We rent rehabilitation equipment to clinics. Therapists ask us for a powered walking exoskeleton for gait training, with a walking frame to match; units change clinics often and wearers several times a day.

1. Volume: 100 sets a year.
2. Wearers weigh up to 100 kg. To raise them from a chair, allow 87 N m at each hip and 111 N m at each knee, and 61 N m at each ankle with the shin leaning forward.
3. Fit: hip to knee and knee to ankle 380 to 460 mm each, pelvis 370 to 440 mm wide. Wearers keep their own shoes, up to 100 mm wide, raised by 25 mm at most. Refitting takes one hand tool.
4. At every fit, hips move from 15° back to 110° forward, and knees from straight to 105°. A knee must bend by 60° and straighten again within 1.2 s.
5. Each leg opens 40° sideways for transfer from a wheelchair.
6. The exoskeleton's weight goes to the floor, not onto the wearer. Mass with walking frame: 28 kg at most.
7. Supply is 48 V, for one hour of walking. Batteries change without tools.
8. If power fails, the knees of a standing wearer must hold. The therapist works from behind and needs controls, a stop and something to hold.
9. Walking frame: grips settable from 900 to 1,000 mm high; it passes an 850 mm doorway, clears the legs at every fit and folds without tools.
10. Indoor use at 10 to 35 °C, wiped with a damp cloth. Parts that get knocked must be replaceable singly.
11. Production cost: €20,000 a set, with no more than €20,000 of tooling in total.
12. The maker has a general machine shop with sheet, tube, welding and sewing work, and prints and assembles electronics. Castings, mouldings, forgings, printed plastics, gears, belts, motors, bearings and batteries can come from its suppliers.

# The design

**What standing up asks of the frame**

1. **Rising sizes the drives, and standing on one leg sizes the structure.** The knee needs 111 N m for a few seconds. In walking, 60° of bend and return in 1.2 s peaks at 60 × π / 1.2 = 157°/s. On one leg, about 1,200 N of wearer and upper frame acts 78 mm inside the shank's plane and 88 mm inside the hip's, a sideways moment of up to 106 N m.

2. **The frame runs outside each leg and under the shoe.** A backpack, pelvis bar, thigh, shank and sole plate form one path to the floor. The wearer is strapped to it and does not carry it.

**Torque without width**

3. **Motors lie along the limbs.** A motor, brake and encoder stacked on the joint's axis take 35 + 20 + 10 = 65 mm before any reducer is added. That width would push the walking frame outward, toward the door limit. A lengthwise motor allows a housing 40 mm thick, 56 mm over its bearing bosses; its cover with the cable duct is 68 mm across and contains no reducer or joint bearing.

4. **A ball screw pulls ropes round a pulley.** A screw on a crank is simpler, but over the hip's 135° its lever falls to cos 67.5° = 38% at the ends. A pulley of 32 mm radius keeps its lever. With 2 mm lead the ratio is 2π × 32 / 2 = 100.5.
   - Motor: 0.7 N m rated, 1.6 N m peak, 3,200 rpm. At an estimated 82% efficiency each joint has 57 N m rated, 131 N m peak and 190°/s.
   - Ropes: two 3 mm polyethylene-fibre ropes pull each way, one on each side of the screw. At 111 N m each carries 111 / 0.032 / 2 = 1.7 kN and breaks at 12 kN. Idlers of 30 mm are ten rope diameters across.
   - Screw: 131 N m is 4.1 kN at the nut, against 9 kN static.
   - Travel: 75 mm at the hip, 67 mm at the knee. A jack screw reached from outside takes up rope stretch.

5. **All four driven joints share their screw, carriage, mount and motor parts.** That makes 400 cartridges a year, and one spare serves hip or knee apart from the rotor shaft and brake.

6. **Only the knees have brakes.** A spring-applied 1.5 N m brake on the motor holds 1.5 × 100.5 = 151 N m at the joint. Hips go free without power, as in leg braces that lock only the knee, so the therapist must steady the trunk by the handle.

7. **Two 6905 bearings, 43 mm apart, carry each driven joint.** The outer one sits in the lid; two 5 mm dowels lead its load into the housing.

**One frame for many bodies**

8. **Round 25 mm tubes slide in slit clamps.** Fixed sizes would fill a rental store with spare legs. A key screw in a slot stops rotation and both ends of travel. At the slotted section, 111 N m gives 111,000 / 958 = 116 MPa in the thigh tube (4 mm wall) and 111,000 / 819 = 136 MPa in the shank tube (3 mm wall). 7075-T6 yields near 500 MPa. Each step also bends the tubes sideways across their 0.4 mm deep scale grooves; fatigue there has to be worked out. Ten M6 screws, all with a 5 mm key, set the whole frame.

9. **The leg opens at a hinge 74 mm below the hip.** There the hip drive stays square to the trunk. Standing presses the thigh's yoke against the link's tail. A quarter-turn T-bolt, 26 mm below the hinge, holds the leg against an outward push: at 90 N m, 90 / 0.026 = 3.5 kN, about 95 MPa in an M8 thread. An index plunger locks the lever.

**A foot that gives**

10. **Ankles are sprung.** Two more drives would add 573 g each in screw, nut and motor alone, at the end of the leg. One 187 N/mm die spring in a strut works both ways. At 10° forward it is squeezed 1.5 mm by preload and 6.85 mm by travel: 1.56 kN × 41.6 mm = 65 N m. A pin in a curved slot ends the travel.

11. **The sole plate is 8 mm 7075.** With 1,200 N acting 60 mm from the bracket, its 102 mm wide tab sees 72,000 / 1,088 = 66 MPa. Tread, plate, sensor film and pads raise the shoe 5 + 8 + 1.2 + 5 = 19.2 mm.

**Backpack and supply**

12. **A milled 6061 tub carries boards, batteries and handle.** Two 24 V, 8 Ah packs in series give 48 V and 384 Wh. They slide down rails onto blade connectors under a turn button. The stop button is on top; the hand controller sits behind on magnets, tilted 45° toward the therapist.

13. **One braided loom serves each leg.** It passes a ring at the swing hinge and a guide tube on the knee drive. A free loop beside the knee takes up hip motion and thigh length; a loop behind the shank takes up its length.

**A walking frame the legs can pass**

14. **The side frames stand 710 mm apart.** At the widest fit the latch knobs reach 306.5 mm from the middle and the grips begin at 338 mm, which leaves 31.5 mm for fingers; 660 mm would leave 6.5 mm. Over the wheel bolts the frame is 814 mm wide. Each side folds after a trigger is lifted.

**Tooling money decides the covers**

15. **Covers are printed in PA12.** There are over twenty shapes; at an assumed €8,000 a mould they would exceed €160,000. Only the battery shell is moulded: its halves are identical, so one mould makes 400 a year.

**Making**

- Milled 7075 and 6061: housings, lids, links, clamps, chassis. Most pockets open to one side and have rounded corners; most parts need two or three holdings.
- Turned: pulleys, idlers, shafts, motor cans, strut parts. Cross holes are drilled in jigs.
- Hardened and ground 42CrMo4: idler, swing and ankle pins.
- Sawn or bent tube: slides and walking frame. Its cross frame is welded from coped tubes.
- Laser-cut sheet: back board; thigh shells and sole plates are also rolled, and the sole plates pocketed.
- Printed PA12: covers, guards, controller case, keys.
- Moulded PC-ABS: battery shell, with 1° draft and shut-offs leaning 3.5°.
- Cut and sewn: foam pads and their covers, straps, flaps.
- Bought: screws with nuts, motors, brakes, encoders, bearings, die springs, rod ends, cell packs, buckles, wheels, grips.

**Assembly and service**

1. Build the four cartridges; press each joint shaft into its link and bolt on the pulleys.
2. Lay inner idlers and ropes in the housing, lower link and cartridge in, add the outer ropes, close the lid and tension.
3. Build feet and ankles and slide them into the shanks. Each shank clamp is reamed and pinned with its own sleeve, and the two stay a pair.
4. Join thighs to hips and slide the knee drives on.
5. Fit boards to the chassis, slide in the hip arms, lay the looms and close the covers.
6. Add controller, batteries and harness; build the walking frame separately.

Motor covers and knee guards come off singly. Changing a rope means opening the lid; for an inner rope, the cartridge and link must come out too.

**Check against the brief**

- Rising torque: met at hips and knees, 131 N m peak against 87 and 111. Ankles give 65 N m against 61 at 10° forward, but a spring 10% soft, as ISO 10243 allows, gives 58 and misses. Each strut must be measured, and a soft one's rod set about 0.4 mm longer. Motor heating in repeated rises is to be tested.
- Fit: sizes met; thigh 370 to 475, shank 370 to 480, pelvis 360 to 455 mm, all with one key. The one-tool rule is missed when a light wearer needs a softer ankle spring. Ready-sprung spare struts need a lower pin that screws in with the same 5 mm key; how the foot's fork guides and threads it has to be worked out. That key also slackens the brace clamps when the walking frame's height changes: M5 button screws would ask for a 3 mm key and a spanner, so the clamps have M6 cap screws in captive nuts. Shoe height met, 19.2 mm; shoe width met, with 118 mm between the binding's flaps.
- Joint range: met; hip 20° back and 115° forward, knee 120°. With the thigh at 370 mm the knee motor would meet the hip housing at about 122°, so the link's slot ends at 115° as a hard stop.
- Knee speed: met, 190°/s against 157°/s.
- Opening sideways: met, 45°. A swung-out leg must not be stood on; that overloads the hip bearings. A switch at each swing latch must block the drives until the leg is bolted shut; its seat in the yoke and its leads in the leg loom have to be worked out.
- Weight to the floor: met by layout.
- Mass: missed; estimated at 32 kg with the walking frame. Where 4 kg can come off the milled parts has to be worked out.
- 48 V: met. One hour: to be tested; 384 Wh allows 384 W on average. Tool-free battery change: met.
- Knees hold without power: met, 151 N m. Whether one therapist can steady the trunk on free hips is to be tested; if not, the hips need brakes too.
- Therapist's controls, stop and handle: met.
- Walking frame: grip heights met. The grips' centres start at 884 mm, so their tops stand at 900 mm, and they rise in 25 mm steps past 1,000 mm; centres at 890 mm would miss the lowest height by 6 mm. Doorway met, 814 mm; folding met. Legs clear by 31.5 mm at the widest fit, but room for hands on the grips is to be tested.
- Indoor use and wiping: to be tested. Covers are vented, not watertight. As bare foam, the cuff, hip, shoulder and foot binding pads and the flap linings would soak, so each has a sewn cover of coated fabric.
- Single replacement of knocked parts: met for covers and knee guards.
- Cost: not costed; parts and hours have to be priced before release. Shared cartridges, printed covers and one mould serve it. Tooling: not shown; the mould's assumed €8,000 leaves €12,000 for jigs and formers, still to be quoted.
- Weak spots: the worse hip bearing takes an estimated 3.1 kN of 4.5 kN static on one leg, before rope pull. At 87 N m that can add 87 / 0.032 / 2 = 1.4 kN and use up the rating: the sum by direction has to be worked out, larger bearings drawn if it fails, and the joint tested. The links' slots in the drive housings stay open. Fabric gaiters must keep fingers out; room for their folds has to be worked out.

**Open points**

- The model that follows has no screwed strut pin, latch switches or gaiters yet, and none of the 4 kg is off it.
- Every miss above holds up its release, as do latch switches, gaiters and the sums still owed.

design.py (build123d, millimetres) builds the pieces and their assembly, and ends with product, the parts list, where each made piece names the folder of its shop programs. Its other words: bodies: what moves as one, the first standing still; joins: how the copies of a body hold; joints: a tree, each at 0 in the pose drawn; stops: copies that meet at the end of a range; loops: pins that close a linkage; couples: gears, screws, belts and cables; springs: their two ends; cables: drawn only; order: each copy with the way it comes from, and how far; show: about six seconds of the product at work; carries: the load of its use; yearly: how many are made in a year; spec: the ratings, loads, sizes and flows of such a product; drives: what moves each axis; tools: tool points with their payload; balances: it walks, flies, swims or balances; harnesses: wires and cables with their ends, holds and runs, cut to length; tolerances: datums, sizes and fits that matter, by piece. Part 1 of 5:

FILE: design.py
"""Gait-training exoskeleton with driven hips and knees and sprung ankles, and its walker.

X points forward, Y to the wearer's left, Z up. Leg pieces are built with their outer side toward -Y.
"""
import math
from collections import defaultdict, namedtuple
from contextlib import contextmanager
from functools import cache

from build123d import *


PX, NX, PY, NY, PZ, NZ = (1, 0, 0), (-1, 0, 0), (0, 1, 0), (0, -1, 0), (0, 0, 1), (0, 0, -1)
BOTH = (-1, 1)

# ---- Skeleton
HIP_Z, HIP_Y, THIGH, SHANK, ANKLE_Z = 861.5, 220, 400, 370, 93
KNEE_IN = 10  # the knee drive lies this far inside the thigh tube
HIP_LEAN, KNEE_LEAN = 18, 5  # of each ball screw, from the trunk and from the thigh
POSE = {"right": dict(hip=5, knee=5, ankle=0), "left": dict(hip=-11, knee=30, ankle=9)}
RANGE = dict(hip=(-20, 115), knee=(0, 120), ankle=(-10, 10), swing=(0, 45), width=(0, 47.5), thigh=(370, 475), shank=(370, 480))  # the hip stops before the knee motor meets its housing on the shortest thigh

# ---- Screws: pitch, clearance hole, counterbore (ISO 273 medium, DIN 974)
METRIC = {3: (0.5, 3.4, 6.5), 4: (0.7, 4.5, 8), 5: (0.8, 5.5, 9.5), 6: (1, 6.6, 11), 8: (1.25, 9, 15)}
LEAD_IN, SINK, SLIT = 0.3, 0.5, 2

# ---- Drive housing: X across toward the screw, Z along it, origin on the joint's axis
HALF, INSIDE, BOX, BOX_IN, RIM = 20, 17.5, 32, 35, 3  # half thickness outside and inside; from the screw to the far side and to the joint's side; wall
HEAD_R, BOSS_R, BOSS_Y = 38, 29, 28
LINK_Y, SLOT_Y = 9, 9.5  # half thickness of the output link and of its slot
HIP_NECK, KNEE_NECK, LINK_R, GUARD_T = 12, 15, 30, 2
STOP_PLAY = 0.3  # half a degree past its range, the link meets the milled end of its slot
SCREW_AT = {"hip": (64, 2), "knee": (76, 106)}  # the screw's axis, level with the end block
SENSOR_EXIT = {"hip": 60, "knee": 85}  # degrees from X
LID_SCREWS = {"hip": [(87, -12), (-1, 46.5)], "knee": [(99, 78), (45, -10), (8.5, 48)]}
LID_DOWELS, LID_DOWEL = {"hip": [(-8, 40.5), (79, -17)], "knee": [(0, 43), (53, -2)]}, (5, 12)  # they lead the outer bearing's load into the housing; across and long
KNEE_LID_RIBS, LID_RIB = [((58, 118), (58, 221)), ((92, 116), (92, 254))], (4, 4.5)  # inside, on both sides of the carriage's hooks; wide and high
BADGE_AT, BADGE_D = (64, 31), 54
JOINT_BEARING, BEARING_Y, BEARING_SHOULDER, PLUG_HOLE = (25, 42, 9), 17, 38, 8  # 6905, 4.5 kN static
CAP_R, CAP_H = 25, 7  # screw circle and height of the sensor cap
EAR_Y, WEB_Y = 4, 10  # outer faces of the hip's ear and the knee's web
GUIDE_AT, GUIDE_SCREWS = (30, -27), [(50, 122), (50, 160)]
TIES = dict(hip=(82, 86, 180), loop=(63, 196, 110), web=(28, 192, 270), knee=(21, 36, 255))  # x, z, the cable's heading
TIE_H, TIE_SCREW = 5, 7
WEB_HOLE, BUSH_HOLE, WEB_ROW = (6, 80), 14, [(0, z) for z in range(96, 145, 16)]

# ---- Drive cartridge: Z along the screw, zero at the end block
# Two ropes pull each way. Each breaks at 12 kN and carries 1.7 kN at 111 N m; the idlers are ten rope diameters across, and braided fibre rope asks for eight.
SCREW_D, SCREW_LEAD, PULLEY_R, IDLER_R, ROPE_D, ROPE_Y, GROOVE_W, GROOVE_RIM = 12, 2, 32, 15, 3, 13.5, 3.2, 1
LOWER_IDLER, UPPER_IDLER, THIRD_IDLER = {"hip": -10, "knee": -30}, 137, (-38, 51)  # the third: across from the screw, and above the joint; the lower one leads the extending ropes clear of it
TAKE_UP, TAKE_UP_WAY, LOBE_R, JACK_L = {"hip": (-2, 6), "knee": (-2, 4.5)}, -40, 23, 25  # the third idler's travel takes up 11 mm of rope at the hip and 10 at the knee
PULLEY_Y, PULLEY_PCD, PULLEY_DOWEL, ANCHOR = 16.5, 50, 22, 41  # the ropes enter the pulley so many degrees from the link
ANCHOR_HORN, ANCHOR_POST, EYE_ROOM = (26, 17, 4.5), (22, 65, 3.5), 3.1  # from the axis, degrees from where the ropes enter, radius
IDLER_Y, IDLER_PIN, IDLER_WAIST = 10.5, 8, 9
END_Z, END_SCREW = (-4.5, 4.5), (13, 0)
CARRIAGE_H, CARRIAGE_Y, CARRIAGE_LOW, HOOK_R, HOOK_GAP = 20, 11.8, {"hip": 12, "knee": 22}, 5, 5.2
NUT_D, NUT_L, NUT_FLANGE, NUT_PCD, ROD_X, ROD_D = 20, 46, 5, 29, 22.5, 6
MOUNT_Z, MOUNT_TOP, MOUNT_SCREW, MOUNT_DOWEL = 154, 172, (16.5, 164), (27, 166)
THRUST_BEARING, THRUST_Z, SMALL_BEARING = (10, 26, 16), 157, (6, 13, 5)  # a pair of 7000A; 686
CAN_D, CAN_SCREW, CAN_TOP, STATOR_D, STATOR_Z, ROTOR_Z, LEAD_Z = 55, 11.5, 229, 50, (186, 221), (188, 219), 182.5
STUB_D, CROSS_PIN, CROSS_PIN_Z, BRAKE_FLAT = 8, 3, 183.5, 2.5
PLATE_Z, PLATE_SCREW_Z, ENCODER_PCD, BRAKE_H, ENCODER_H = (222, 231), 225.5, 38, 20, 10
MOTOR_RATED, MOTOR_PEAK, MOTOR_AMPS, MOTOR_RPM, EFFICIENCY = 0.7, 1.6, 5.4, 3200, 0.82
RATIO = 2 * math.pi * PULLEY_R / SCREW_LEAD

# ---- Motor cover
COVER_R, COVER_TAIL, COVER_TOP, COVER_WALL = 32, 118, 266, 2
CHEEK_Y, COVER_SEAT_Y, TAIL_SCREW = 22.4, 30, (22, 128)
DUCT_AT, DUCT_ROOT, DUCT_BORE = (-27, -27), (-17, -17), 14

# ---- Thigh: origin on the hip's axis
TUBE_D, TUBE_WALL, THIGH_WALL, TUBE_BORE, SPIGOT_L = 25, 3, 4, 25.1, 30
TUBE_SEAT, SEAT_DEPTH, SEAT_PIN = 25.04, 33, 8  # a leg tube is bonded in its seat, and pinned near its end, where it bends least
KEY_SLOT, TICK_PITCH, TICK_W, TICK_DEPTH = 5.2, 10, 1.5, 0.4
SWING_Z, LATCH_Z, TAIL_END, YOKE_X, YOKE_Y, YOKE_EAR, YOKE_WAIST, YOKE_END = -74, -100, -108, 21, 18, 12, -127, -144
BOLT_D, BOLT_HEAD, LEVER_T, LEVER_ARM, INDEX_D, INDEX_STROKE, LATCH_PLAY = 8, (20, 6), 10, 22, 4, 4, 0.03
LATCH_TURN, LATCH_STOP_R, LATCH_STOP_D, LATCH_GROOVE = 90, 11, 4, 2.5  # a pin under the lever runs in a groove of the yoke
HINGE_PIN, PIN_PRESS, HINGE_JOURNAL, BUSH_SEAT = 10, 7, 9.98, 12  # f7 and H7 for a wrapped bush, ISO 3547
CUFF_SCREW, THIGH_TUBE, THIGH_TUBE_TOP = (15, -119), 200, YOKE_END + SEAT_DEPTH
SOCKET_AT, SOCKET_L = 194, 60  # its middle, above the knee
SOCKET_X = (-21, 14)  # two screws and a dowel stand in each row
SOCKET_SCREWS = [(x, z) for x in SOCKET_X for z in (-23, 23)]
CLAMP_X = -21
THIGH_CUFF_Y, THIGH_CUFF_W, CUFF_T, STRAP_RIVETS = 34, 76, 4, [(-33, -18), (-33, 18)]
CUFF_FLAT, CUFF_R = (-42, 22), 65
RING_AT = (47, 6, -84)

# ---- Shank: origin on the knee's axis
COLLAR_Z, SLEEVE_D, SLEEVE_WALL, SLEEVE_END = (-58, -44), 30, 2, -234
SLEEVE_PIN_Z, CLAMP_PINS_Z, CLAMP_PIN_HOLE = -70, (-207, -226), 4.98
SHANK_CLAMP_Z, SHANK_KEY_Z, SHANK_TUBE = (-262, -199), -249, 203
SHIN_Z, SHIN_X, SHIN_Y, SHIN_BRACKET_H, SHIN_SCREW = -95, 75, 86, 28, 8

# ---- Ankle and foot: origin on the ankle's axis
BLOCK_Y, BLOCK_COLLAR, BLOCK_NECK, SHANK_TUBE_Z, HORN_Y, FORK_Y, CHEEK_OUT = 10.8, 34, 63, 70, 4.5, 11, 18
STRUT_TOP, STRUT_FOOT, STRUT_D = (50, 46), (22, -62), 30
STOP_R, STOP_ANGLE, STOP_D = 28, 145, 8  # the pin that ends the ankle's travel
SPRING_SEAT, SPRING_L, SPRING_D, SPRING_BORE = 17, 42.5, 25, 12.5  # ISO 10243, 44 long when free: 10 N m at rest and 65 N m at 10 degrees forward
STRUT_L, ROD_END_L = math.dist(STRUT_TOP, STRUT_FOOT), 30
TREAD_T, SOLE_T, FOOT_Y, HEEL_X, BALL_X, TOE_X, TOE_LIFT = 5, 8, 78, -72, 165, 228, 12
SOLE_Z = TREAD_T + SOLE_T - ANKLE_Z
SOLE_SCREWS, CHEEK_SCREWS = (-46, -12, 28), [(-61, -66), (-30, -75), (10, -75), (-51.5, -14)]
HEEL_AT, TOE_AT, BINDING_X = -28, 140, 80
BINDING_SCREWS = [(x, 43) for x in (-24, 0, 24)]  # from below, so that nothing stands under the shoe
HEEL_SCREWS = [(-26, y) for y in (-22, 22)]
AMPLIFIER_AT = (-24, -46)

# ---- Trunk: origin midway between the hips
WIDTH_X, WIDTH_Z, WIDTH_TUBE, WIDTH_KEY_Y = -172, (48, 112), 182, 138
ARM = [(-180, 33, 8), (-158, 33, 8), (-161, 129, 8), (-178, 129, 8), (-184, 80, 10)]
ARM_SCREWS = [(-183, 80), (-161, 80)]
PELVIS_X, PELVIS_Y, PELVIS_Z, PELVIS_BLOCK_Y, PELVIS_CLAMP_Z = (-190, -154), 165, (18, 142), 112, (27, 133)
PELVIS_SCREWS = [(y, z) for y in (-48, 48) for z in (45, 115)]
SKIRT_SCREWS = [(y, z) for y in (-118, 118) for z in PELVIS_CLAMP_Z]
PACK_X, PACK_Y, PACK_Z, PACK_FLOOR, PACK_WALL = (-200, -144), 85, (143, 550), 3, 4
RIM_Y, PANEL_TOP, LID_T = 78, 288, 3
PANEL_RIBS, PANEL_RIB, PANEL_RIB_Z = range(-60, 61, 10), (3, 6), (PACK_Z[0] + 12, PANEL_TOP - 12)  # across; wide and high; from and to
PANEL_GAPS, PANEL_VENT, PANEL_VENT_Z = [y + PANEL_RIBS.step / 2 for y in PANEL_RIBS[:-1]], (3.4, 26), (165, 240)
PANEL_SCREWS = [(y, z) for y in (-RIM_Y, RIM_Y) for z in (152, 276)]
SEAM_SCREWS = [(y, PANEL_TOP - 6) for y in (-25, 25)]
COVER_SCREWS = [(y, z) for y in (-RIM_Y, RIM_Y) for z in (400, 540)]
POSTS, POST_D, HANDLE_X, HANDLE_Z, HANDLE_EDGE = [(y, z) for y in (-RIM_Y, RIM_Y) for z in (310, 488)], 14, (-262, -246), (298, 500), 6
BOARD_X, BOARD_T = -153, 1.6
BOARDS = {  # width, height, screw holes
    "servo": (34, 130, [(-12.5, -50), (12.5, -50), (0, 46)]),
    "power": (136, 84, [(x, y) for x in (-35, 35) for y in (-22, 36)] + [(-58, -6), (58, -6)]),
    "processor": (100, 56, [(x, y) for x in (-45, 45) for y in (-23, 23)]),
    "keypad": (176, 40, [(x, y) for x in (-80, 78) for y in (-15, 15)]),
    "amplifier": (36, 28, [(14, -10), (14, 10)]),
}
SERVO_AT = {("left", "knee"): (17.5, 280), ("left", "hip"): (52.5, 280), ("right", "knee"): (-17.5, 280), ("right", "hip"): (-52.5, 280)}
POWER_AT, PROCESSOR_AT = (0, 397), (0, 478)
SERVO_PINS, MOTOR_PINS = "+48V GND CANH CANL +48V_BRAKE GND +12V ENABLE", "U V W"
ENCODER_PINS = "+5V GND ENC_A ENC_B ENC_Z"
FEEDBACK_PINS = ENCODER_PINS + " ANGLE +5V GND +5V GND HEEL TOE +48V_BRAKE BRAKE"
PROCESSOR_PINS, CORD_PINS, FOOT_LEAD_PINS, FILM_PINS = "+5V GND CANH CANL ENABLE CHARGE RUN", "+5V GND CANH CANL", "+5V GND HEEL TOE", "+5V HEEL_FILM TOE_FILM"
STOP_PINS, SWITCH_PINS, DUMP_PINS = "+12V RUN BRAKE_FUSED +48V_BRAKE", "LOGIC_FUSED LOGIC", "DUMP_FUSED DUMP"
PACK_MID, LOOM_Z, GLAND_THREAD, SWITCH_Y = -173, 190, 25, 32
DUMP_X, DUMP_Z, DUMP_SIZE, DUMP_PITCH = -150, 523, (38, 25, 12), 30  # the braking resistor, SOT-227; the chassis is its heat sink
STAND_OFF_L, HUMP_H = 70, 28
BATTERY, BATTERY_Z, RAIL_Z, RAIL_SCREWS = (54, 80, 290), 260, (266, 526), (292, 414, 506)
DOCK_LEAD_Z, DOCK_SCREW_Z, LATCH_T, NOTCH, NOTCH_Z = 251, 234, 4.4, (12, 42, 0.6), 50
BACK_SCREWS = [(y, z) for y in (-RIM_Y, RIM_Y) for z in (152, 270, 400)]
BACK = [(-138, 40, 25), (138, 40, 25), (138, 400, 120), (66, 510, 60), (66, 572, 20), (-66, 572, 20), (-66, 510, 60), (-138, 400, 120)]
BACK_T, BACK_FOAM, WRAP_Y, WRAP_X, WRAP_Z, WRAP_W, WEBBING_Z = 2, 20, 152, 144, 218, 248, (120, 207, 294)
SHOULDER_Y, SHOULDER_Z, SHOULDER_T, SHOULDER_R, SHOULDER_TOP, CHEST_SLOPE, BUCKLE_Z = 42, 500, 3, 74, 34, 60, (135, 205, 275)

# ---- Hand controller: X along it, Z out of its face, origin on its seam
PENDANT_L, PENDANT_R, PENDANT_Z, PENDANT_WALL = 210, 32, (-18, 12), 2.5
DOCK_AT, DOCK_TILT, CRADLE_SCREWS = (-252, 522), 45, [(-30, 487), (30, 487)]
SCREEN_X, SCREEN = -21, (96, 32)
KEYS = {"green": [(56, 0, 90)], "orange": [(42, 0, 180), (70, 0, 0)], "grey arrow": [(56, 14, 90), (56, -14, 270)], "grey": [(42, -14, 0)], "yellow": [(84, 0, 0)]}  # x, y, heading
KEY_D, KEY_TRAVEL, KEY_PLAY, KEY_GAP, KEY_FLANGE, TACT_H = 10, 0.3, 0.6, 0.3, 1.2, 4.3
KEY_FACES = {"green": [(6.5, 0, 2), (3, 5.5, 2), (-3, 5.5, 2), (-6.5, 0, 2)], "orange": [(5.5, 6.3, 6), (-5, 6.3, 1.5)],
             "grey arrow": [(7, 0, 1.5), (1, 5.5, 1.5), (-6.5, 5.5, 1), (-4, 0, 2)]}  # half of each; the other keys are round
DISH_X, DISH = 87, (10, 17)  # the oval round the yellow key
CORD_DOME, SCALLOP = 20, 24  # where the cord enters

# ---- Walker
WALKER_AWAY, WALKER_HALF, WHEEL_D, WHEEL_X, FRONT_LEAN, REAR_X, REAR_LEAN = 600, 355, 127, 488, 4, -47, 2.5  # its width leaves room for fingers beside the legs at the widest hip setting
FRAME_D, FRAME_WALL, FRAME_BEND, FRAME_TOP, FRAME_END, FRAME_S = 25, 1.5, 56, 884, 260, [(100, 884), (209, 677)]  # the tightest bend that the tube bears
LOW_GRIP_Z, LEG_D, LEG_WALL, LEG_TOP, BUTTON_Z, LEG_HOLES, LEG_PITCH = 634, 28, 1.4, 560, 290, 11, 25
BRACE_Z, BRACE_D, BRACE_BEND = 225, 20, 200
BAR_D, BAR_BEND, BARS, POST_Z, STAY_D = 22, 50, {"upper": (735, 80), "lower": (630, 110)}, (575, 812), 18
COLLAR_R, COLLAR_H, COLLAR_LIP, COLLAR_SCREWS, KEEPER_H, FOLD = 17, 52, 4, (17, 33), 12, 85
TRIGGER_AT, TRIGGER_Y, TRIGGER_TURN, LOCK_Z, LOCK_D, LOCK_TIP = (-21, 41), 8, 7, 14, 8, 10.3  # from the collar's foot
TRIGGER_SPRING, TRIGGER_SPRING_Z = (6, 1, 13, 16.5), 49  # across, wire, fitted and free length: 5 N at the finger


# ================================================================ Sketches and features

def polar(r, degrees):
    return r * math.cos(math.radians(degrees)), r * math.sin(math.radians(degrees))


def turned_by(x, y, degrees):
    c, s = polar(1, degrees)
    return x * c - y * s, x * s + y * c


def closed(arcs):
    """The face inside arcs (start, middle, end) and corners (one point), joined by straight lines."""
    edges = []
    for arc, following in zip(arcs, arcs[1:] + arcs[:1]):
        if len(arc) == 3:
            edges.append(Edge.make_three_point_arc(*arc))
        if (arc[-1] - following[0]).length > 1e-5:
            edges.append(Edge.make_line(arc[-1], following[0]))
    face = Face(Wire(edges))
    return face if face.normal_at().Z > 0 else -face


def rounded(corners):
    """A polygon of corners (x, y) or (x, y, radius)."""
    points, arcs = [Vector(*c[:2]) for c in corners], []
    for k, corner in enumerate(corners):
        here, radius = points[k], corner[2] if len(corner) > 2 else 0
        a, b = (points[k - 1] - here).normalized(), (points[(k + 1) % len(points)] - here).normalized()
        half = math.acos(max(-1, min(1, a.dot(b)))) / 2
        run, rise = radius / math.tan(half), radius / math.sin(half) - radius
        arcs.append([here + a * run, here + (a + b).normalized() * rise, here + b * run] if radius else [here])
    return closed(arcs)


def heading(a, b):
    """Degrees of the outward normal of the line from wheel a to wheel b."""
    return math.degrees(math.atan2(b[1] - a[1], b[0] - a[0]) - math.acos((a[2] - b[2]) / math.dist(a[:2], b[:2])))


def wrap(before, wheel, after, parts=2):
    """Where a belt lies on a wheel: x, y and the normal's angle, from its coming to its leaving."""
    start, way = heading(before, wheel), math.copysign(1, wheel[2])
    sweep = way * (way * (heading(wheel, after) - start) % 360)
    angles = [start + sweep * k / parts for k in range(parts + 1)]
    return [(wheel[0] + polar(wheel[2], a)[0], wheel[1] + polar(wheel[2], a)[1], a) for a in angles]


def belt(wheels):
    """The outline that runs anticlockwise round wheels (x, y, radius); a negative radius makes a hollow."""
    trios = zip(wheels[-1:] + wheels[:-1], wheels, wheels[1:] + wheels[:1])
    return closed([[Vector(x, y) for x, y, _ in wrap(a, b, c)] if b[2] else [Vector(*b[:2])] for a, b, c in trios])


def box(x0, x1, y0, y1, radius=0):
    return rounded([(x0, y0, radius), (x1, y0, radius), (x1, y1, radius), (x0, y1, radius)])


def disc(d, x=0, y=0):
    return Face(Wire.make_circle(d / 2, Plane((x, y, 0))))


def slot(a, b, width):
    return belt([(*a, width / 2), (*b, width / 2)])


def arc_slot(radius, low, high, width):
    r, middle, spot = width / 2, (low + high) / 2, lambda reach, angle: Vector(*polar(reach, angle))
    return closed([[spot(radius + r, a) for a in (low, middle, high)], [spot(radius + r, high), spot(radius, high) + spot(r, high + 90), spot(radius - r, high)],
                   [spot(radius - r, a) for a in (high, middle, low)], [spot(radius - r, low), spot(radius, low) + spot(r, low - 90), spot(radius + r, low)]])


def hexagon(across):
    return rounded([polar(across / math.sqrt(3), 60 * k) for k in range(6)])


def symmetric(corners):
    """A polygon from its half on +X."""
    return rounded(corners + [(-c[0], *c[1:]) for c in reversed(corners) if c[0]])


def prism(sketch, axis, a, b):
    """A sketch drawn in (y, z), (x, z) or (x, y), from a to b along the axis x, y or z."""
    low, high = sorted((a, b))
    plane = {"x": Plane.YZ.offset(low), "y": Plane.XZ.offset(-high), "z": Plane.XY.offset(low)}[axis]
    return Solid.extrude(plane * sketch, plane.z_dir * (high - low))


def pad(sketch, axis, a, b, mode=Mode.ADD):
    add([prism(s, axis, a, b) for s in (sketch if isinstance(sketch, list) else [sketch])], mode=mode)


def pocket(sketch, axis, a, b):
    pad(sketch, axis, a, b, Mode.SUBTRACT)


def spin(profile, mode=Mode.ADD):
    """Revolves corners (radius, z) about Z."""
    revolve(Plane.XZ * rounded(profile), Axis.Z, mode=mode)


def ring(outer, inner, z0, z1, edge=0):
    """The profile of a ring or pin, its outer edges chamfered."""
    r = outer / 2
    rim = [(r - edge, z0), (r, z0 + edge), (r, z1 - edge), (r - edge, z1)] if edge else [(r, z0), (r, z1)]
    return [(inner / 2, z0), *rim, (inner / 2, z1)]


Cut = namedtuple("Cut", "kind at way d depth blind head pitch to", defaults=(False, None, None, None))


def drilled(at, way, d, depth, blind=False):
    return Cut("drill", at, way, d, depth, blind)


def clear(at, way, m, depth, sunk=0):
    """A clearance hole for a screw, with a counterbore if it is sunk."""
    return Cut("drill", at, way, METRIC[m][1], depth, head=(METRIC[m][2], sunk) if sunk else None)


def tapped(at, way, m, depth, blind=False, pitch=None):
    return Cut("tap", at, way, m, depth, blind, pitch=pitch or METRIC[m][0])


def reamed(at, way, d, depth, blind=False):
    return Cut("ream", at, way, d, depth, blind)


def countersunk(at, way, d, depth):
    """A drilled hole whose mouth is broken all round, also on a tube."""
    return Cut("sink", at, way, d, depth)


def seat(at, way, d, depth):
    """A bored seat with a flat shoulder."""
    return Cut("seat", at, way, d, depth, True)


def slit(at, to, way, depth):
    """A saw cut that enters along the line from at to to."""
    return Cut("slit", at, way, SLIT, depth, to=to)


def pilot(cut):
    """Diameter and depth of the drill that makes a hole, or goes ahead of its tap or reamer."""
    under, more = {"tap": (cut.pitch, 3 * (cut.pitch or 0)), "ream": (0.2 if cut.d < 13 else 0.5, 1)}.get(cut.kind, (0, 0))
    steps = 10 if cut.d < 13 else 2  # drill sizes in a millimetre
    return round((cut.d - under) * steps) / steps if under else cut.d, cut.depth + more * cut.blind


def cutter(cut):
    if cut.kind == "slit":
        a, b, way = Vector(cut.at), Vector(cut.to), Vector(cut.way)
        plane = Plane(a, x_dir=b - a, z_dir=way)
        return plane * prism(box(0, (b - a).length, -cut.d / 2, cut.d / 2), "z", 0, cut.depth)
    r, (core, deep) = cut.d / 2, pilot(cut)
    edge = {"ream": LEAD_IN, "seat": LEAD_IN, "sink": SINK}.get(cut.kind)
    mouth = [(r + edge, 0), (r, edge)] if edge else [(r, 0)]
    if cut.head:
        mouth = [(cut.head[0] / 2, 0), (cut.head[0] / 2, cut.head[1]), (r, cut.head[1])]
    end = [(0, cut.depth)]
    if cut.blind and cut.kind != "seat":
        end = [(core / 2, cut.depth), (core / 2, deep)] * (deep > cut.depth) + [(0, deep + 0.3 * core)]
    return Plane(cut.at, z_dir=cut.way) * Solid.revolve(Plane.XZ * rounded([(0, 0), *mouth, (r, cut.depth), *end]), 360, Axis.Z)


def holes(cuts):
    if cuts:
        add([cutter(c) for c in cuts], mode=Mode.SUBTRACT)


def other_hand(shape):
    with BuildPart() as piece:
        add(shape.mirror(Plane.XZ))
    return piece.part


# A cut and bent sheet: its flat from base[0] to base[1] lies on z = 0; folds (degrees, radius, flat) follow at each end.
Sheet = namedtuple("Sheet", "t base behind ahead outline")


def k_factor(radius, t):
    return 0.38 if radius <= t else 0.43 if radius <= 3 * t else 0.5


def allowance(angle, radius, t):
    return math.radians(abs(angle)) * (radius + k_factor(radius, t) * t)


def strip(t, width, base, behind=(), ahead=(), corner=0, openings=()):
    grown = [sum(allowance(a, r, t) + flat for a, r, flat in folds) for folds in (behind, ahead)]
    outline = box(base[0] - grown[0], base[1] + grown[1], -width / 2, width / 2, corner)
    return Sheet(t, base, behind, ahead, pierced(outline, openings))


def plain(t, outline, openings=()):
    return Sheet(t, None, (), (), pierced(outline, openings))


def pierced(outline, openings):
    return outline.cut(*openings).face() if openings else outline


def fold(sheet):
    """Adds a sheet with all its bends."""
    if not sheet.base:
        return pad(sheet.outline, "z", 0, sheet.t)
    between = lambda a, b: (sheet.outline & box(min(a, b), max(a, b), -999, 999)).faces()[0]
    solids = [prism(between(*sheet.base), "z", 0, sheet.t)]
    for way, x, folds in ((-1, sheet.base[0], sheet.behind), (1, sheet.base[1], sheet.ahead)):
        place = Location()
        for angle, radius, flat in folds:
            grown = way * allowance(angle, radius, sheet.t)
            span, centre = between(x, x + grown).bounding_box(), (x, 0, sheet.t + radius if angle > 0 else -radius)
            section = Plane.YZ.offset(x) * box(span.min.Y, span.max.Y, 0, sheet.t)
            solids.append(place * Solid.revolve(section, abs(angle), Axis(centre, (0, -way * angle, 0))))
            place = place * Pos(centre) * Rot(0, -way * angle, 0) * Pos(-x - grown, 0, -centre[2])
            solids.append(place * prism(between(x + grown, x + grown + way * flat), "z", 0, sheet.t))
            x += grown + way * flat
    add(solids[0].fuse(*solids[1:], tol=1e-4) if solids[1:] else solids[0])


def bent_tube(corners, d, wall, radius):
    """Adds a tube bent in the XY plane through corners (x, y)."""
    line = Wire.make_polygon([Vector(*c) for c in corners], close=False)
    path = line.fillet_2d(radius, [v for v in line.vertices() if min(math.dist((v.X, v.Y), c) for c in corners[1:-1]) < 1e-6])
    section = Plane(Vector(*corners[0]), x_dir=PZ, z_dir=Vector(*corners[1]) - Vector(*corners[0])) * pierced(disc(d), [disc(d - 2 * wall)])
    sweep(section, path)


# ================================================================ Drives

def tensioner(joint, travel=0):
    """A point on the line that the third idler is set along."""
    dx, dz = polar(travel, TAKE_UP_WAY)
    return SCREW_AT[joint][0] + THIRD_IDLER[0] + dx, THIRD_IDLER[1] + dz


def idlers(joint):
    """Lower, upper and third idler of a drive."""
    x, z = SCREW_AT[joint]
    return [(x - IDLER_R, z + LOWER_IDLER[joint]), (x - IDLER_R, z + UPPER_IDLER), tensioner(joint)]


def link_angle(joint, flexion):
    """Where the output link points in its housing, in degrees from X."""
    return -90 + {"hip": HIP_LEAN, "knee": KNEE_LEAN}[joint] - flexion


def stop_gap(joint):
    """From the link's centre line to the end of its slot."""
    return {"hip": HIP_NECK, "knee": KNEE_NECK}[joint] + STOP_PLAY


def link_slot(joint):
    first, last = (link_angle(joint, f) for f in RANGE[joint])
    r = stop_gap(joint)
    return belt([(0, 0, r), *[(*polar(70, last + (first - last) * k / 3), r) for k in range(4)]])


def in_hip(x, z):
    """A point of the trunk's side view, in the hip housing."""
    return turned_by(-x, z, HIP_LEAN)


def in_knee(x, z):
    """A point of the thigh's side view from the knee, in the knee housing."""
    return turned_by(x, z, KNEE_LEAN)


def tie_screw(name):
    x, z, angle = TIES[name]
    dx, dz = polar(TIE_SCREW, angle)
    return x - dx, z - dz


def shoulder(joint, wall=0):
    """The motor end of a housing's outline, down to the third idler; with a wall, that of its pocket."""
    x, z = SCREW_AT[joint]
    top = z + MOUNT_TOP + 5 * wall
    return [(x + BOX - wall, top, 0), (x - BOX_IN + wall, top, 0), (x - BOX_IN - 8, 84, -8 - wall), (*tensioner(joint, TAKE_UP[joint][0]), LOBE_R - 2 * wall)]


HEAD = (0, 0, HEAD_R)
KNEE_NOSE = (30, 12, 36)
FRONT = {"hip": [HEAD, (46, -22, 11), (86, -9, 10)], "knee": [HEAD, KNEE_NOSE, (88, 58, -8), (98, 84, 10)]}
POCKET = {"hip": [(-13, 54, -20), (0, 0, HEAD_R - RIM), (*idlers("hip")[0], 18), (87.5, 0, 5.5)],
          "knee": [(-1, 57, -20), (0, 0, HEAD_R - RIM), (40, 22, 18), (88, 58, -12), (96, 92, 9)]}
HIP_EAR = [(116, 22, -20), *[(*in_hip(x, z), r) for x, z, r in (ARM[0], ARM[4], ARM[3], ARM[2])], (102, 118, -6)]  # carries the whole leg
KNEE_WEB = [(33, 236, -8), (-41, 215, 8), (-36, 166, 8), (-25, 136, -20), (-24, 54, -18)]


def wall_cuts(joint, y, way):
    """The holes that a housing and its lid have in common."""
    x, z = SCREW_AT[joint]
    wall = HALF - INSIDE
    return [*[reamed((a, y, b), way, IDLER_PIN, wall) for a, b in idlers(joint)[:2]],
            *[reamed((x + s * MOUNT_DOWEL[0], y, z + MOUNT_DOWEL[1]), way, 5.02, wall) for s in BOTH],
            *[clear((x + s * MOUNT_SCREW[0], y, z + MOUNT_SCREW[1]), way, 4, wall) for s in BOTH],
            clear((x + END_SCREW[0], y, z + END_SCREW[1]), way, 4, wall),
            tapped((x + TAIL_SCREW[0], y, z + TAIL_SCREW[1]), way, 3, wall),
            seat((0, y, 0), way, JOINT_BEARING[1] - 0.02, BEARING_Y + JOINT_BEARING[2] - INSIDE)]


def cap_screws(joint):
    return [polar(CAP_R, SENSOR_EXIT[joint] + a) for a in (60, 180, 300)]


def housing_cuts(joint):
    return [*wall_cuts(joint, INSIDE, PY),
            *[tapped((x, -INSIDE, z), PY, 3, 7, blind=True) for x, z in LID_SCREWS[joint]],
            *[reamed((x, -INSIDE, z), PY, LID_DOWEL[0] - 0.02, LID_DOWEL[1] - HALF + INSIDE, blind=True) for x, z in LID_DOWELS[joint]],
            *[tapped((x, BOSS_Y, z), NY, 3, BOSS_Y - INSIDE) for x, z in cap_screws(joint)]]


def lid_cuts(joint):
    return [*wall_cuts(joint, -INSIDE, NY), drilled((0, -BOSS_Y, 0), PY, PLUG_HOLE, 2), *[clear((x, -INSIDE, z), NY, 3, HALF - INSIDE) for x, z in LID_SCREWS[joint]],
            *[reamed((x, -INSIDE, z), NY, LID_DOWEL[0] + 0.02, HALF - INSIDE) for x, z in LID_DOWELS[joint]]]


def at_y(point, y):
    return point[0], y, point[1]


def take_up_slot(joint):
    """Guides the third idler's pin, whose place in it shows from outside how far the ropes have stretched."""
    return slot(*[tensioner(joint, travel) for travel in TAKE_UP[joint]], IDLER_PIN + 0.05)


JACK_WAY = at_y(polar(1, TAKE_UP_WAY), 0)


def jack_cuts(joint):
    """For the screw that tensions the ropes with the lid on."""
    return [tapped(at_y(tensioner(joint, TAKE_UP[joint][0] - LOBE_R - 2), 0), JACK_WAY, 6, 2 * RIM + 3)]


HIP_HOUSING_CUTS = [*housing_cuts("hip"), tapped(at_y(tie_screw("hip"), HALF), NY, 3, HALF - INSIDE),
                    *[reamed(at_y(in_hip(WIDTH_X, z), EAR_Y), PY, TUBE_BORE, HALF - EAR_Y) for z in WIDTH_Z],
                    *[tapped(at_y(in_hip(*p), HALF), NY, 6, HALF - EAR_Y) for p in ARM_SCREWS]]
KNEE_HOUSING_CUTS = [*housing_cuts("knee"), tapped(at_y(tie_screw("web"), HALF), NY, 3, HALF - WEB_Y),
                     drilled(at_y(WEB_HOLE, HALF), NY, BUSH_HOLE, HALF - WEB_Y), *[drilled(at_y(p, HALF), NY, 4.5, HALF - WEB_Y) for p in WEB_ROW],
                     *[reamed(at_y(in_knee(x, SOCKET_AT), HALF), NY, 6.02, HALF - WEB_Y) for x in SOCKET_X],
                     *[clear(at_y(in_knee(x, SOCKET_AT + z), HALF), NY, 5, HALF - WEB_Y, sunk=5) for x, z in SOCKET_SCREWS]]
HIP_LID_CUTS = lid_cuts("hip")
KNEE_LID_CUTS = [*lid_cuts("knee"), *[tapped(at_y(p, -HALF), PY, 3, HALF - INSIDE) for p in (*GUIDE_SCREWS, tie_screw("loop"), tie_screw("knee"))]]


def housing(joint, plan):
    """The tub of a drive, open toward the outer side."""
    x, z = SCREW_AT[joint]
    pad(belt(shoulder(joint) + FRONT[joint]), "y", -INSIDE, plan[1])
    pad(belt(plan[0]), "y", plan[1], HALF)
    pad(disc(2 * BOSS_R), "y", HALF, BOSS_Y)
    pocket(belt(shoulder(joint, RIM) + POCKET[joint]), "y", -INSIDE, INSIDE)
    pocket(box(x - BOX_IN - 0.2, x + BOX + 0.2, z + MOUNT_Z, z + MOUNT_TOP), "y", -INSIDE, INSIDE)  # the motor mount bears on the walls
    pocket(link_slot(joint), "y", -INSIDE, SLOT_Y)
    pocket([disc(BEARING_SHOULDER), take_up_slot(joint)], "y", INSIDE, BOSS_Y)


@cache
def make_hip_housing_left(drill=True):
    with BuildPart() as piece:
        housing("hip", (shoulder("hip") + FRONT["hip"] + HIP_EAR, EAR_Y))
        holes(drill and HIP_HOUSING_CUTS + jack_cuts("hip"))
    return piece.part


@cache
def make_hip_housing_right(drill=True):
    return other_hand(make_hip_housing_left(drill))


@cache
def make_knee_housing_right(drill=True):
    with BuildPart() as piece:
        housing("knee", (shoulder("knee")[:2] + KNEE_WEB + FRONT["knee"], WEB_Y))
        pocket(box(6, 35, 94, 145, 8), "y", WEB_Y, INSIDE)
        holes(drill and KNEE_HOUSING_CUTS + jack_cuts("knee"))
    return piece.part


@cache
def make_knee_housing_left(drill=True):
    return other_hand(make_knee_housing_right(drill))


def lid(joint):
    """The outer wall of a drive."""
    pad(belt(shoulder(joint) + FRONT[joint]), "y", -HALF, -INSIDE)
    pad(disc(2 * BOSS_R), "y", -BOSS_Y, -HALF)
    pocket([disc(BEARING_SHOULDER), take_up_slot(joint)], "y", -BOSS_Y + 1.5, -INSIDE)


@cache
def make_hip_lid_left(drill=True):
    with BuildPart() as piece:
        lid("hip")
        holes(drill and HIP_LID_CUTS)
    return piece.part


@cache
def make_hip_lid_right(drill=True):
    return other_hand(make_hip_lid_left(drill))


@cache
def make_knee_lid_right(drill=True):
    with BuildPart() as piece:
        lid("knee")
        pad([slot(*ends, LID_RIB[0]) for ends in KNEE_LID_RIBS], "y", -INSIDE, LID_RIB[1] - INSIDE)
        holes(drill and KNEE_LID_CUTS)
    return piece.part


@cache
def make_knee_lid_left(drill=True):
    return other_hand(make_knee_lid_right(drill))


def rope_shield(joint):
    """Closes the rim between the link and the lid, over the outer pulley"""
    half = (INSIDE - SLOT_Y) / 2
    first, last = (link_angle(joint, f) for f in RANGE[joint])
    r = stop_gap(joint) - 0.3
    pad(belt(shoulder(joint) + FRONT[joint]), "y", -half, half)
    pocket(belt(shoulder(joint, RIM) + POCKET[joint]), "y", -half, half)
    pad(belt([(0, 0, r), *[(*polar(70, last + (first - last) * k / 3), r) for k in range(4)]]), "y", -half, half, Mode.INTERSECT)


@cache
def make_hip_shield():
    with BuildPart() as piece:
        rope_shield("hip")
    return piece.part


@cache
def make_knee_shield():
    with BuildPart() as piece:
        rope_shield("knee")
    return piece.part


def slot_corner():
    """Where the hip link's slot opens into the housing, between pulley and lower idler"""
    room = belt(shoulder("hip", RIM) + POCKET["hip"]) & box(14, 45, -HEAD_R, -12)
    return max(room.faces()[0].cut(disc(2 * PULLEY_R + 4), disc(2 * IDLER_R + 4, *idlers("hip")[0])).faces(), key=lambda face: face.area)


@cache
def make_rope_guard():
    """Keeps fingers from the rope."""
    with BuildPart() as piece:
        pad(slot_corner(), "y", -GUARD_T / 2, GUARD_T / 2)
    return piece.part


@cache
def make_slot_plug():
    with BuildPart() as piece:
        pad(slot_corner(), "y", -SLOT_Y, SLOT_Y)
        pocket(link_slot("hip"), "y", -SLOT_Y, SLOT_Y)
    return piece.part


@cache
def make_knee_guard():
    """The smooth nose over the knee's head."""
    x, z, r = KNEE_NOSE
    side = heading(KNEE_NOSE, FRONT["knee"][2])
    up = polar(36, side + 90)
    outline = lambda grown: belt([(0, 0, HEAD_R + grown), (x, z, r + grown), (x + up[0], z + up[1], r + grown)])
    with BuildPart() as piece:
        pad(outline(3), "y", -HALF - 2, HALF + 2)
        fillet([e for e in piece.edges() if abs(e.center().Y) > HALF], 3)
        pocket(outline(0.1), "y", -HALF - 0.1, HALF + 0.1)
        pocket(outline(-5), "y", -BOSS_Y, BOSS_Y)
        pad(rounded([(27, -60), (100, -60), (100, 25), (27, 55)]), "y", -BOSS_Y, BOSS_Y, Mode.INTERSECT)
    return piece.part


MOUNT_CUTS = [seat((0, 0, MOUNT_TOP), NZ, THRUST_BEARING[1], MOUNT_TOP - THRUST_Z), drilled((0, 0, MOUNT_TOP), NZ, 21, MOUNT_TOP - MOUNT_Z),
              *[tapped((a * CAN_SCREW, b * CAN_SCREW, MOUNT_TOP), NZ, 3, 7, blind=True) for a in BOTH for b in BOTH],
              reamed((ROD_X, 0, MOUNT_Z), PZ, ROD_D - 0.02, 5, blind=True),
              *[tapped((a * MOUNT_SCREW[0], b * INSIDE, MOUNT_SCREW[1]), (0, -b, 0), 4, 9, blind=True) for a in BOTH for b in BOTH],
              *[reamed((a * MOUNT_DOWEL[0], -INSIDE, MOUNT_DOWEL[1]), PY, 4.98, 2 * INSIDE) for a in BOTH]]


@cache
def make_motor_mount(drill=True):
    with BuildPart() as piece:
        pad(box(-BOX_IN, BOX, -INSIDE, INSIDE), "z", MOUNT_Z, MOUNT_TOP)
        holes(drill and MOUNT_CUTS)
    return piece.part


SMALL_SEAT = SMALL_BEARING[1] - 0.01
END_BLOCK_CUTS = [seat((0, 0, END_Z[1]), NZ, SMALL_SEAT, SMALL_BEARING[2]), drilled((0, 0, END_Z[1]), NZ, 10, END_Z[1] - END_Z[0]),
                  reamed((ROD_X, 0, END_Z[1]), NZ, ROD_D + 0.02, END_Z[1] - END_Z[0]),
                  *[tapped((END_SCREW[0], b * INSIDE, END_SCREW[1]), (0, -b, 0), 4, 9, blind=True) for b in BOTH]]


@cache
def make_end_block(drill=True):
    """Carries the far ends of screw and guide rod; at the hip, its nose passes between the idlers."""
    half = [(27.5, INSIDE, 1), (5, INSIDE, 1), (5, 9.5, 3.5), (-8.5, 9.5, 6)]
    with BuildPart() as piece:
        pad(rounded(half + [(x, -y, r) for x, y, r in reversed(half)]), "z", *END_Z)
        holes(drill and END_BLOCK_CUTS)
    return piece.part


CARRIAGE_CUTS = [reamed((0, 0, 0), PZ, NUT_D + 0.02, CARRIAGE_H), reamed((ROD_X, 0, 0), PZ, 7.98, CARRIAGE_H),
                 *[clear((s * NUT_PCD / 2, 0, 0), PZ, 4, CARRIAGE_H) for s in BOTH]]
HOOK_Z = [(CARRIAGE_H + s * HOOK_GAP) / 2 for s in BOTH]


@cache
def make_carriage(drill=True):
    """Stands on the nut's flange, which pushes it when the wearer is raised. The ropes' eyes lie round the hooks on its flanks, and the housing's walls keep them on."""
    hooks = [rounded([(-HOOK_R, end), (HOOK_R, end), (HOOK_R, z, HOOK_R - 0.5), (-HOOK_R, z, HOOK_R - 0.5)]) for end, z in zip((0, CARRIAGE_H), HOOK_Z)]
    with BuildPart() as piece:
        pad(box(-19, 28.3, 0, CARRIAGE_H), "y", -7.5, 7.5)
        pad(box(-9, 9, 0, CARRIAGE_H), "y", -CARRIAGE_Y, CARRIAGE_Y)
        pad(hooks, "y", 0.5 - INSIDE, INSIDE - 0.5)
        holes(drill and CARRIAGE_CUTS)
    return piece.part


def radial(angle, r, z):
    """A point on a round face, and the way in from it."""
    return (*polar(r, angle), z), (*polar(-1, angle), 0)


CAN_FLOOR = MOUNT_TOP + 4
MOTOR_CAN = [(11, MOUNT_TOP + 1), (THRUST_BEARING[1] / 2, MOUNT_TOP + 1), (THRUST_BEARING[1] / 2, MOUNT_TOP),
             (CAN_D / 2 - 0.5, MOUNT_TOP), (CAN_D / 2, MOUNT_TOP + 0.5), (CAN_D / 2, CAN_TOP),
             (STATOR_D / 2 + 0.52, CAN_TOP), (STATOR_D / 2 + 0.02, CAN_TOP - 0.5), (STATOR_D / 2 + 0.02, STATOR_Z[0]), (23.5, STATOR_Z[0]), (23.5, CAN_FLOOR), (11, CAN_FLOOR)]
MOTOR_CAN_CUTS = [*[clear((a * CAN_SCREW, b * CAN_SCREW, MOUNT_TOP), PZ, 3, 4) for a in BOTH for b in BOTH],
                  *[clear(*radial(a, CAN_D / 2, PLATE_SCREW_Z), 3, 3) for a in (0, 90, 180, 270)],
                  *[drilled(*radial(a, CAN_D / 2, LEAD_Z), 6.5, 5) for a in (0, 135, 180, 225)]]  # for the cross pin and the leads


@cache
def make_motor_can():
    with BuildPart() as piece:
        spin(MOTOR_CAN)
        holes(MOTOR_CAN_CUTS)
    return piece.part


REAR_BEARING_Z = PLATE_Z[0] + 1
END_PLATE = [(6.8, PLATE_Z[0]), (STATOR_D / 2 - 0.5, PLATE_Z[0]), (STATOR_D / 2, PLATE_Z[0] + 0.5), (STATOR_D / 2, CAN_TOP), (CAN_D / 2, CAN_TOP),
             (CAN_D / 2, PLATE_Z[1]), (5, PLATE_Z[1]), (5, REAR_BEARING_Z + 5), (SMALL_SEAT / 2, REAR_BEARING_Z + 5), (SMALL_SEAT / 2, PLATE_Z[0] + 0.3)]
END_PLATE_CUTS = [*[tapped(*radial(a, STATOR_D / 2, PLATE_SCREW_Z), 3, 7, blind=True) for a in (0, 90, 180, 270)],
                  *[tapped((*polar(ENCODER_PCD / 2, a), PLATE_Z[1]), NZ, 3, 9) for a in (45, 135, 225, 315)]]


@cache
def make_end_plate():
    with BuildPart() as piece:
        spin(END_PLATE)
        holes(END_PLATE_CUTS)
    return piece.part


def encoder_z(joint):
    return PLATE_Z[1] + BRAKE_H * (joint == "knee")


def rotor_shaft(joint):
    low, top, bore = LEAD_Z - 3, encoder_z(joint) + ENCODER_H - 1, STUB_D / 2
    return [(bore + 0.3, low), (11, low), (11, ROTOR_Z[0]), (9.98, ROTOR_Z[0]), (9.98, ROTOR_Z[1] - 0.5), (9.5, ROTOR_Z[1]), (4, ROTOR_Z[1]), (4, REAR_BEARING_Z),
            (3, REAR_BEARING_Z), (3, top - 0.4), (2.6, top), (0, top), (0, low + 19.3), (bore - 0.1, low + 17), (bore - 0.1, low + 16), (bore + 0.01, low + 16), (bore + 0.01, low + 0.3)]


ROTOR_SHAFT_CUTS = [drilled(*radial(0, 11, CROSS_PIN_Z), CROSS_PIN, 22)]  # a spring pin joins it to the ball screw without play


@cache
def make_hip_rotor_shaft():
    with BuildPart() as piece:
        spin(rotor_shaft("hip"))
        holes(ROTOR_SHAFT_CUTS)
    return piece.part


@cache
def make_knee_rotor_shaft():
    with BuildPart() as piece:
        spin(rotor_shaft("knee"))
        pocket(box(BRAKE_FLAT, 4, -4, 4), "z", PLATE_Z[1], COVER_TOP)  # drives the brake's hub
        holes(ROTOR_SHAFT_CUTS)
    return piece.part


def rope_groove(pitch_r):
    """A rim with its round groove, as corners from the low side to the high."""
    rim, root, low, high = pitch_r + GROOVE_RIM, pitch_r - ROPE_D / 2, ROPE_Y - GROOVE_W / 2, ROPE_Y + GROOVE_W / 2
    return [(rim, low), (root, low, ROPE_D / 2), (root, high, ROPE_D / 2), (rim, high)]


PULLEY = [(12.81, LINK_Y), (PULLEY_R + GROOVE_RIM, LINK_Y), *rope_groove(PULLEY_R), (PULLEY_R + GROOVE_RIM, PULLEY_Y), (14.2, PULLEY_Y), (14.2, BEARING_Y),
          (12.51, BEARING_Y), (12.51, LINK_Y + 0.3)]
PULLEY_SCREWS, PULLEY_DOWELS = (110, 180, 250), (145, 215)
PULLEY_CUTS = [*[clear((*polar(PULLEY_PCD / 2, a), PULLEY_Y), NZ, 5, PULLEY_Y - LINK_Y, sunk=5) for a in PULLEY_SCREWS],
               *[reamed((*polar(PULLEY_DOWEL, a), PULLEY_Y), NZ, 5.02, PULLEY_Y - LINK_Y) for a in PULLEY_DOWELS]]
ANCHOR_FLOOR = ROPE_Y - GROOVE_W / 2 - 0.1


def on_pulley(feature, side, turn=0):
    """The horn or post of one rope, as a wheel."""
    return (*polar(feature[0], turn + side * feature[1]), feature[2])


def anchor_pocket():
    """Each rope leaves the groove round a horn, and its eye lies on a post."""
    (horn, post), (other_horn, other_post) = ([on_pulley(feature, s) for feature in (ANCHOR_HORN, ANCHOR_POST)] for s in (1, -1))
    room = post[2] + EYE_ROOM
    outline = belt([(*polar(40, 30), 0), (*horn[:2], -horn[2]), (*post[:2], room), (0, 0, room + 0.1 - ANCHOR_POST[0]), (*other_post[:2], room), (*other_horn[:2], -horn[2]), (*polar(40, -30), 0)])
    return pierced(outline, [disc(2 * r, x, y) for x, y, r in (post, other_post)])


@cache
def make_joint_pulley(drill=True):
    with BuildPart() as piece:
        spin(PULLEY)
        pocket(anchor_pocket(), "z", ANCHOR_FLOOR, PULLEY_Y)
        holes(drill and PULLEY_CUTS)
    return piece.part


IDLER = [(5.3, IDLER_Y), (IDLER_R + GROOVE_RIM, IDLER_Y), *rope_groove(IDLER_R), (IDLER_R + GROOVE_RIM, PULLEY_Y), (7, PULLEY_Y), (7, INSIDE - 0.1),
         (5, INSIDE - 0.1), (5, IDLER_Y + 0.3)]  # 10 H7 for a wrapped bush, ISO 3547


@cache
def make_idler():
    with BuildPart() as piece:
        spin(IDLER)
    return piece.part


PIN_R = IDLER_PIN / 2 - 0.01
PIN_SHOULDER = IDLER_Y - 0.1


def idler_axle(stock=0):
    half = [(IDLER_WAIST / 2, PIN_SHOULDER), (PIN_R + stock, PIN_SHOULDER), (PIN_R + stock, HALF - 0.4 - stock), (PIN_R - 0.4, HALF), (0, HALF)]
    return [(r, -z) for r, z in reversed(half)] + half


@cache
def make_idler_pin():
    with BuildPart() as piece:
        spin(idler_axle())
    return piece.part


SHAFT_END = BEARING_Y + JOINT_BEARING[2]
JOINT_SHAFT = [(9.5, -SHAFT_END), (12, -SHAFT_END), (12.5, 0.5 - SHAFT_END), (12.5, SHAFT_END - 0.5), (12, SHAFT_END), (3.05, SHAFT_END),
               (3.05, SHAFT_END - 2), (0, SHAFT_END - 2), (0, 17.7), (9.5, 12)]


@cache
def make_joint_shaft():
    with BuildPart() as piece:
        spin(JOINT_SHAFT)
    return piece.part


def on_hub(r, angle, y):
    """A point of the pulleys, in the link."""
    return at_y(polar(r, angle - 90 - ANCHOR), y)


HUB_CUTS = [reamed((0, -LINK_Y, 0), PY, 24.94, 2 * LINK_Y),
            *[tapped(on_hub(PULLEY_PCD / 2, a, -LINK_Y), PY, 5, 2 * LINK_Y) for a in PULLEY_SCREWS],
            *[reamed(on_hub(PULLEY_DOWEL, a, -LINK_Y), PY, 4.98, 2 * LINK_Y) for a in PULLEY_DOWELS]]
HIP_LINK_CUTS = [*HUB_CUTS, reamed((HIP_NECK, 0, SWING_Z), NX, BUSH_SEAT, 2 * HIP_NECK)]
KNEE_LINK_CUTS = [*HUB_CUTS, drilled((0, 0, COLLAR_Z[0] - SPIGOT_L), PZ, 14, SPIGOT_L - 6, blind=True),
                  *[reamed((s * (SLEEVE_D / 2 - SLEEVE_WALL + LEAD_IN), 0, SLEEVE_PIN_Z), (-s, 0, 0), 4.98, 9) for s in BOTH]]


def link_outline(neck, end, corner=0):
    flare = math.sqrt((LINK_R + 10.1) ** 2 - (neck + 10) ** 2)
    return belt([(0, 0, LINK_R), (-neck - 10, -flare, -10), (corner - neck, end + corner, corner), (neck - corner, end + corner, corner), (neck + 10, -flare, -10)])

@cache
def make_hip_link(drill=True):
    """The hip's output; the swing latch holds its forked tail."""
    with BuildPart() as piece:
        pad(link_outline(HIP_NECK, TAIL_END, 3.5), "y", -LINK_Y, LINK_Y)
        pocket(slot((0, LATCH_Z + BOLT_HEAD[0] / 2 - 1), (0, TAIL_END - 5), BOLT_D + 0.6), "y", -LINK_Y, LINK_Y)
        holes(drill and HIP_LINK_CUTS)
    return piece.part


@cache
def make_knee_link(drill=True):
    """The knee's output; the shank's sleeve is bonded and pinned on its spigot."""
    with BuildPart() as piece:
        pad(link_outline(KNEE_NECK, COLLAR_Z[1]), "y", -LINK_Y, LINK_Y)
        pad(box(-KNEE_NECK, KNEE_NECK, -KNEE_NECK, KNEE_NECK, 5), "z", *COLLAR_Z)
        spin(ring(SLEEVE_D - 2 * SLEEVE_WALL - 0.2, 0, COLLAR_Z[0] - SPIGOT_L, COLLAR_Z[0] + 1, LEAD_IN))
        holes(drill and KNEE_LINK_CUTS)
    return piece.part


def motor_cover(side, duct):
    """One half of the vented bullet over a motor; its saddle laps over the housing."""
    hull = lambda w: [(0, COVER_TAIL - w), (21.5 - w, COVER_TAIL - w), (COVER_R - 0.6 - w, 158, 120 - w), (COVER_R + 0.4 - w, 197, 900),
                      (COVER_R - 0.6 - w, 236, 100 - w), (27.5 - w, COVER_TOP - w, 11 - w), (0, COVER_TOP - w)]
    saddle = rounded([(-30, COVER_TAIL + 30, 8), (-6, COVER_TAIL - 2, 8), (BOX + 4.5, COVER_TAIL - 2, 2), (BOX + 4.5, 172, 6), (26, 184), (-30, MOUNT_TOP + COVER_WALL)])
    vents = [*[slot((-5, z), (22, z), 3) for z in range(179, 215, 7)], *[slot((-6, z), (12 - (160 - z) / 5, z), 2.8) for z in range(139, 161, 7)],
             *[slot((-11, z), (0, z), 2.8) for z in (237, 244)]]
    slim = [c * 0.82 for c in DUCT_AT]
    with BuildPart() as piece:
        pad(saddle, "y", -CHEEK_Y, CHEEK_Y)
        chamfer([e for e in piece.edges() if abs(e.center().Y) > HALF], 1.2)
        spin(hull(0))
        if duct:
            for at, r, z0, z1 in ((DUCT_AT, 9, 140, 198), (slim, 5.5, 190, 263)):
                add(Pos(*at) * Solid.revolve(Plane.XZ * rounded([(0, z0), (r, z0, 1), (r, z1, r - 0.5), (0, z1)]), 360, Axis.Z))
            # A neck joins the duct's wall to the hull on both sides.
            pad(slot([c + 2 for c in DUCT_AT], DUCT_ROOT, DUCT_BORE + 3.5), "z", 141, 193)
        spin(hull(COVER_WALL), Mode.SUBTRACT)
        pocket(box(-BOX - 8, BOX + 0.3, -HALF, HALF), "z", 100, MOUNT_TOP + 0.3)
        if duct:
            pocket(slot(DUCT_AT, DUCT_ROOT, DUCT_BORE), "z", 130, 191)
            pocket(slot(slim, (-12, -12), 7.5), "z", 190, 259)
        pad(disc(9, 0, PLATE_SCREW_Z), "y", side * CAN_D / 2, side * (COVER_R - 1))
        pocket(vents, "y", 0, side * 40)
        pocket(box(-50, 50, 100, 300), "y", side * 0.1, -side * 50)
        holes([clear((0, side * (COVER_R + 1), PLATE_SCREW_Z), (0, -side, 0), 3, 8, sunk=COVER_R + 1 - COVER_SEAT_Y),
               clear(at_y(TAIL_SCREW, side * CHEEK_Y), (0, -side, 0), 3, 3)])
    return piece.part


@cache
def make_ducted_cover_a():
    return motor_cover(-1, duct=True)


@cache
def make_ducted_cover_b():
    return other_hand(make_ducted_cover_a())


@cache
def make_motor_cover_a():
    return motor_cover(1, duct=False)


@cache
def make_motor_cover_b():
    return other_hand(make_motor_cover_a())


@cache
def make_sensor_cap():
    with BuildPart() as piece:
        spin([(12.2, 0), (BOSS_R, 0), (BOSS_R, CAP_H, 2), (0, CAP_H), (0, 5), (12.2, 5)])
        pocket(box(0, BOSS_R, -3, 3), "z", 0, 5)
        holes([clear((*polar(CAP_R, a), CAP_H), NZ, 3, CAP_H) for a in (60, 180, 300)])
        pocket([slot(polar(CAP_R, a), polar(BOSS_R + 4, a), 6.5) for a in (60, 180, 300)], "z", 4, CAP_H)
    return piece.part


@cache
def make_hip_cap():
    with BuildPart() as piece:
        spin([(0, 0), (BADGE_D / 2, 0), (BADGE_D / 2, 2.5, 1.5), (10, 3.5, 60), (0, 3.5)])
    return piece.part


@cache
def make_loom_guide():
    """The tube on the knee drive that the loom slides through; Z is zero between its screws."""
    x, y = GUIDE_AT
    half = (GUIDE_SCREWS[1][1] - GUIDE_SCREWS[0][1]) / 2
    with BuildPart() as piece:
        pad(rounded([(x - 10.5, y + 10.5, 10), (x - 10.5, y - 10.5, 10), (x + 12, y - 10.5, 10), (56, -HALF - 5, 2), (56, -HALF), (x + 10.5, -HALF), (x + 8, y + 10.5, 2)]), "z", -38, 38)
        add(Pos(x, y) * Solid.revolve(Plane.XZ * rounded([(0, -38), (9.3, -38), (8, -34), (8, 34), (9.3, 38), (0, 38)]), 360, Axis.Z), mode=Mode.SUBTRACT)
        holes([clear((GUIDE_SCREWS[0][0], -40, s * half), PY, 3, 20, sunk=16.5) for s in BOTH])
    return piece.part


# ================================================================ Thigh and shank

RING_SCREWS_Z = (-97, -107)
YOKE_CUTS = [reamed((YOKE_X, 0, SWING_Z), NX, HINGE_PIN - 0.02, 2 * YOKE_X), reamed((0, -YOKE_Y, LATCH_Z), PY, BOLT_D, YOKE_Y - LINK_Y),
             drilled((0, -YOKE_Y, LATCH_Z - LEVER_ARM), PY, INDEX_D + 0.2, 6), seat((0, 0, YOKE_END), PZ, TUBE_SEAT, SEAT_DEPTH),
             *[tapped((s * CUFF_SCREW[0], YOKE_Y, CUFF_SCREW[1]), NY, 5, 11.5, blind=True) for s in BOTH],
             *[tapped((s * YOKE_X, 0, z), (-s, 0, 0), 3, 5, blind=True) for s in BOTH for z in RING_SCREWS_Z],
             reamed((YOKE_X, 0, THIGH_TUBE_TOP - SEAT_PIN), NX, 4.98, 2 * YOKE_X)]


@cache
def make_thigh_yoke(drill=True):
    """The link's tail bears on its outer wall; its barrel holds the thigh tube."""
    gap, shoulder_z = HIP_NECK + 0.1, SWING_Z - 14
    with BuildPart() as piece:
        pad(belt([(0, SWING_Z, YOKE_EAR), (6 - YOKE_Y, shoulder_z, 6), (-YOKE_Y, YOKE_WAIST, 0), (YOKE_Y, YOKE_WAIST, 0), (YOKE_Y - 6, shoulder_z, 6)]), "x", -YOKE_X, YOKE_X)
        spin(ring(2 * YOKE_Y - 1, 0, YOKE_END, YOKE_WAIST + 1, LEAD_IN))
        pocket(box(-gap, gap, SWING_Z - 9, 0, 4.5), "y", -YOKE_Y, -LINK_Y)
        pocket(box(-gap, gap, THIGH_TUBE_TOP - 0.5, 0, 4.5), "y", -LINK_Y, YOKE_Y)
        pocket(Pos(0, LATCH_Z) * arc_slot(LATCH_STOP_R, -90, LATCH_TURN - 90, LATCH_STOP_D + 0.2), "y", -YOKE_Y, LATCH_GROOVE - YOKE_Y)
        holes(drill and YOKE_CUTS)
    return piece.part


def hinge_pin(length, stock=0):
    """Only its end is a press fit; the rest passes the bush with play."""
    journal, end = (HINGE_PIN if stock else HINGE_JOURNAL) / 2 + stock, HINGE_PIN / 2 + stock
    tip, heel = HINGE_JOURNAL / 2 - 0.6, HINGE_PIN / 2 - 0.4
    return [(0, 0), (tip, 0), (journal, journal - tip), (journal, length - PIN_PRESS), (end, length - PIN_PRESS), (end, length - (end - heel)), (heel, length), (0, length)]


@cache
def make_swing_pin():
    with BuildPart() as piece:
        spin(hinge_pin(2 * YOKE_X))
    return piece.part


BOLT_GRIP = YOKE_Y + LINK_Y + LATCH_PLAY
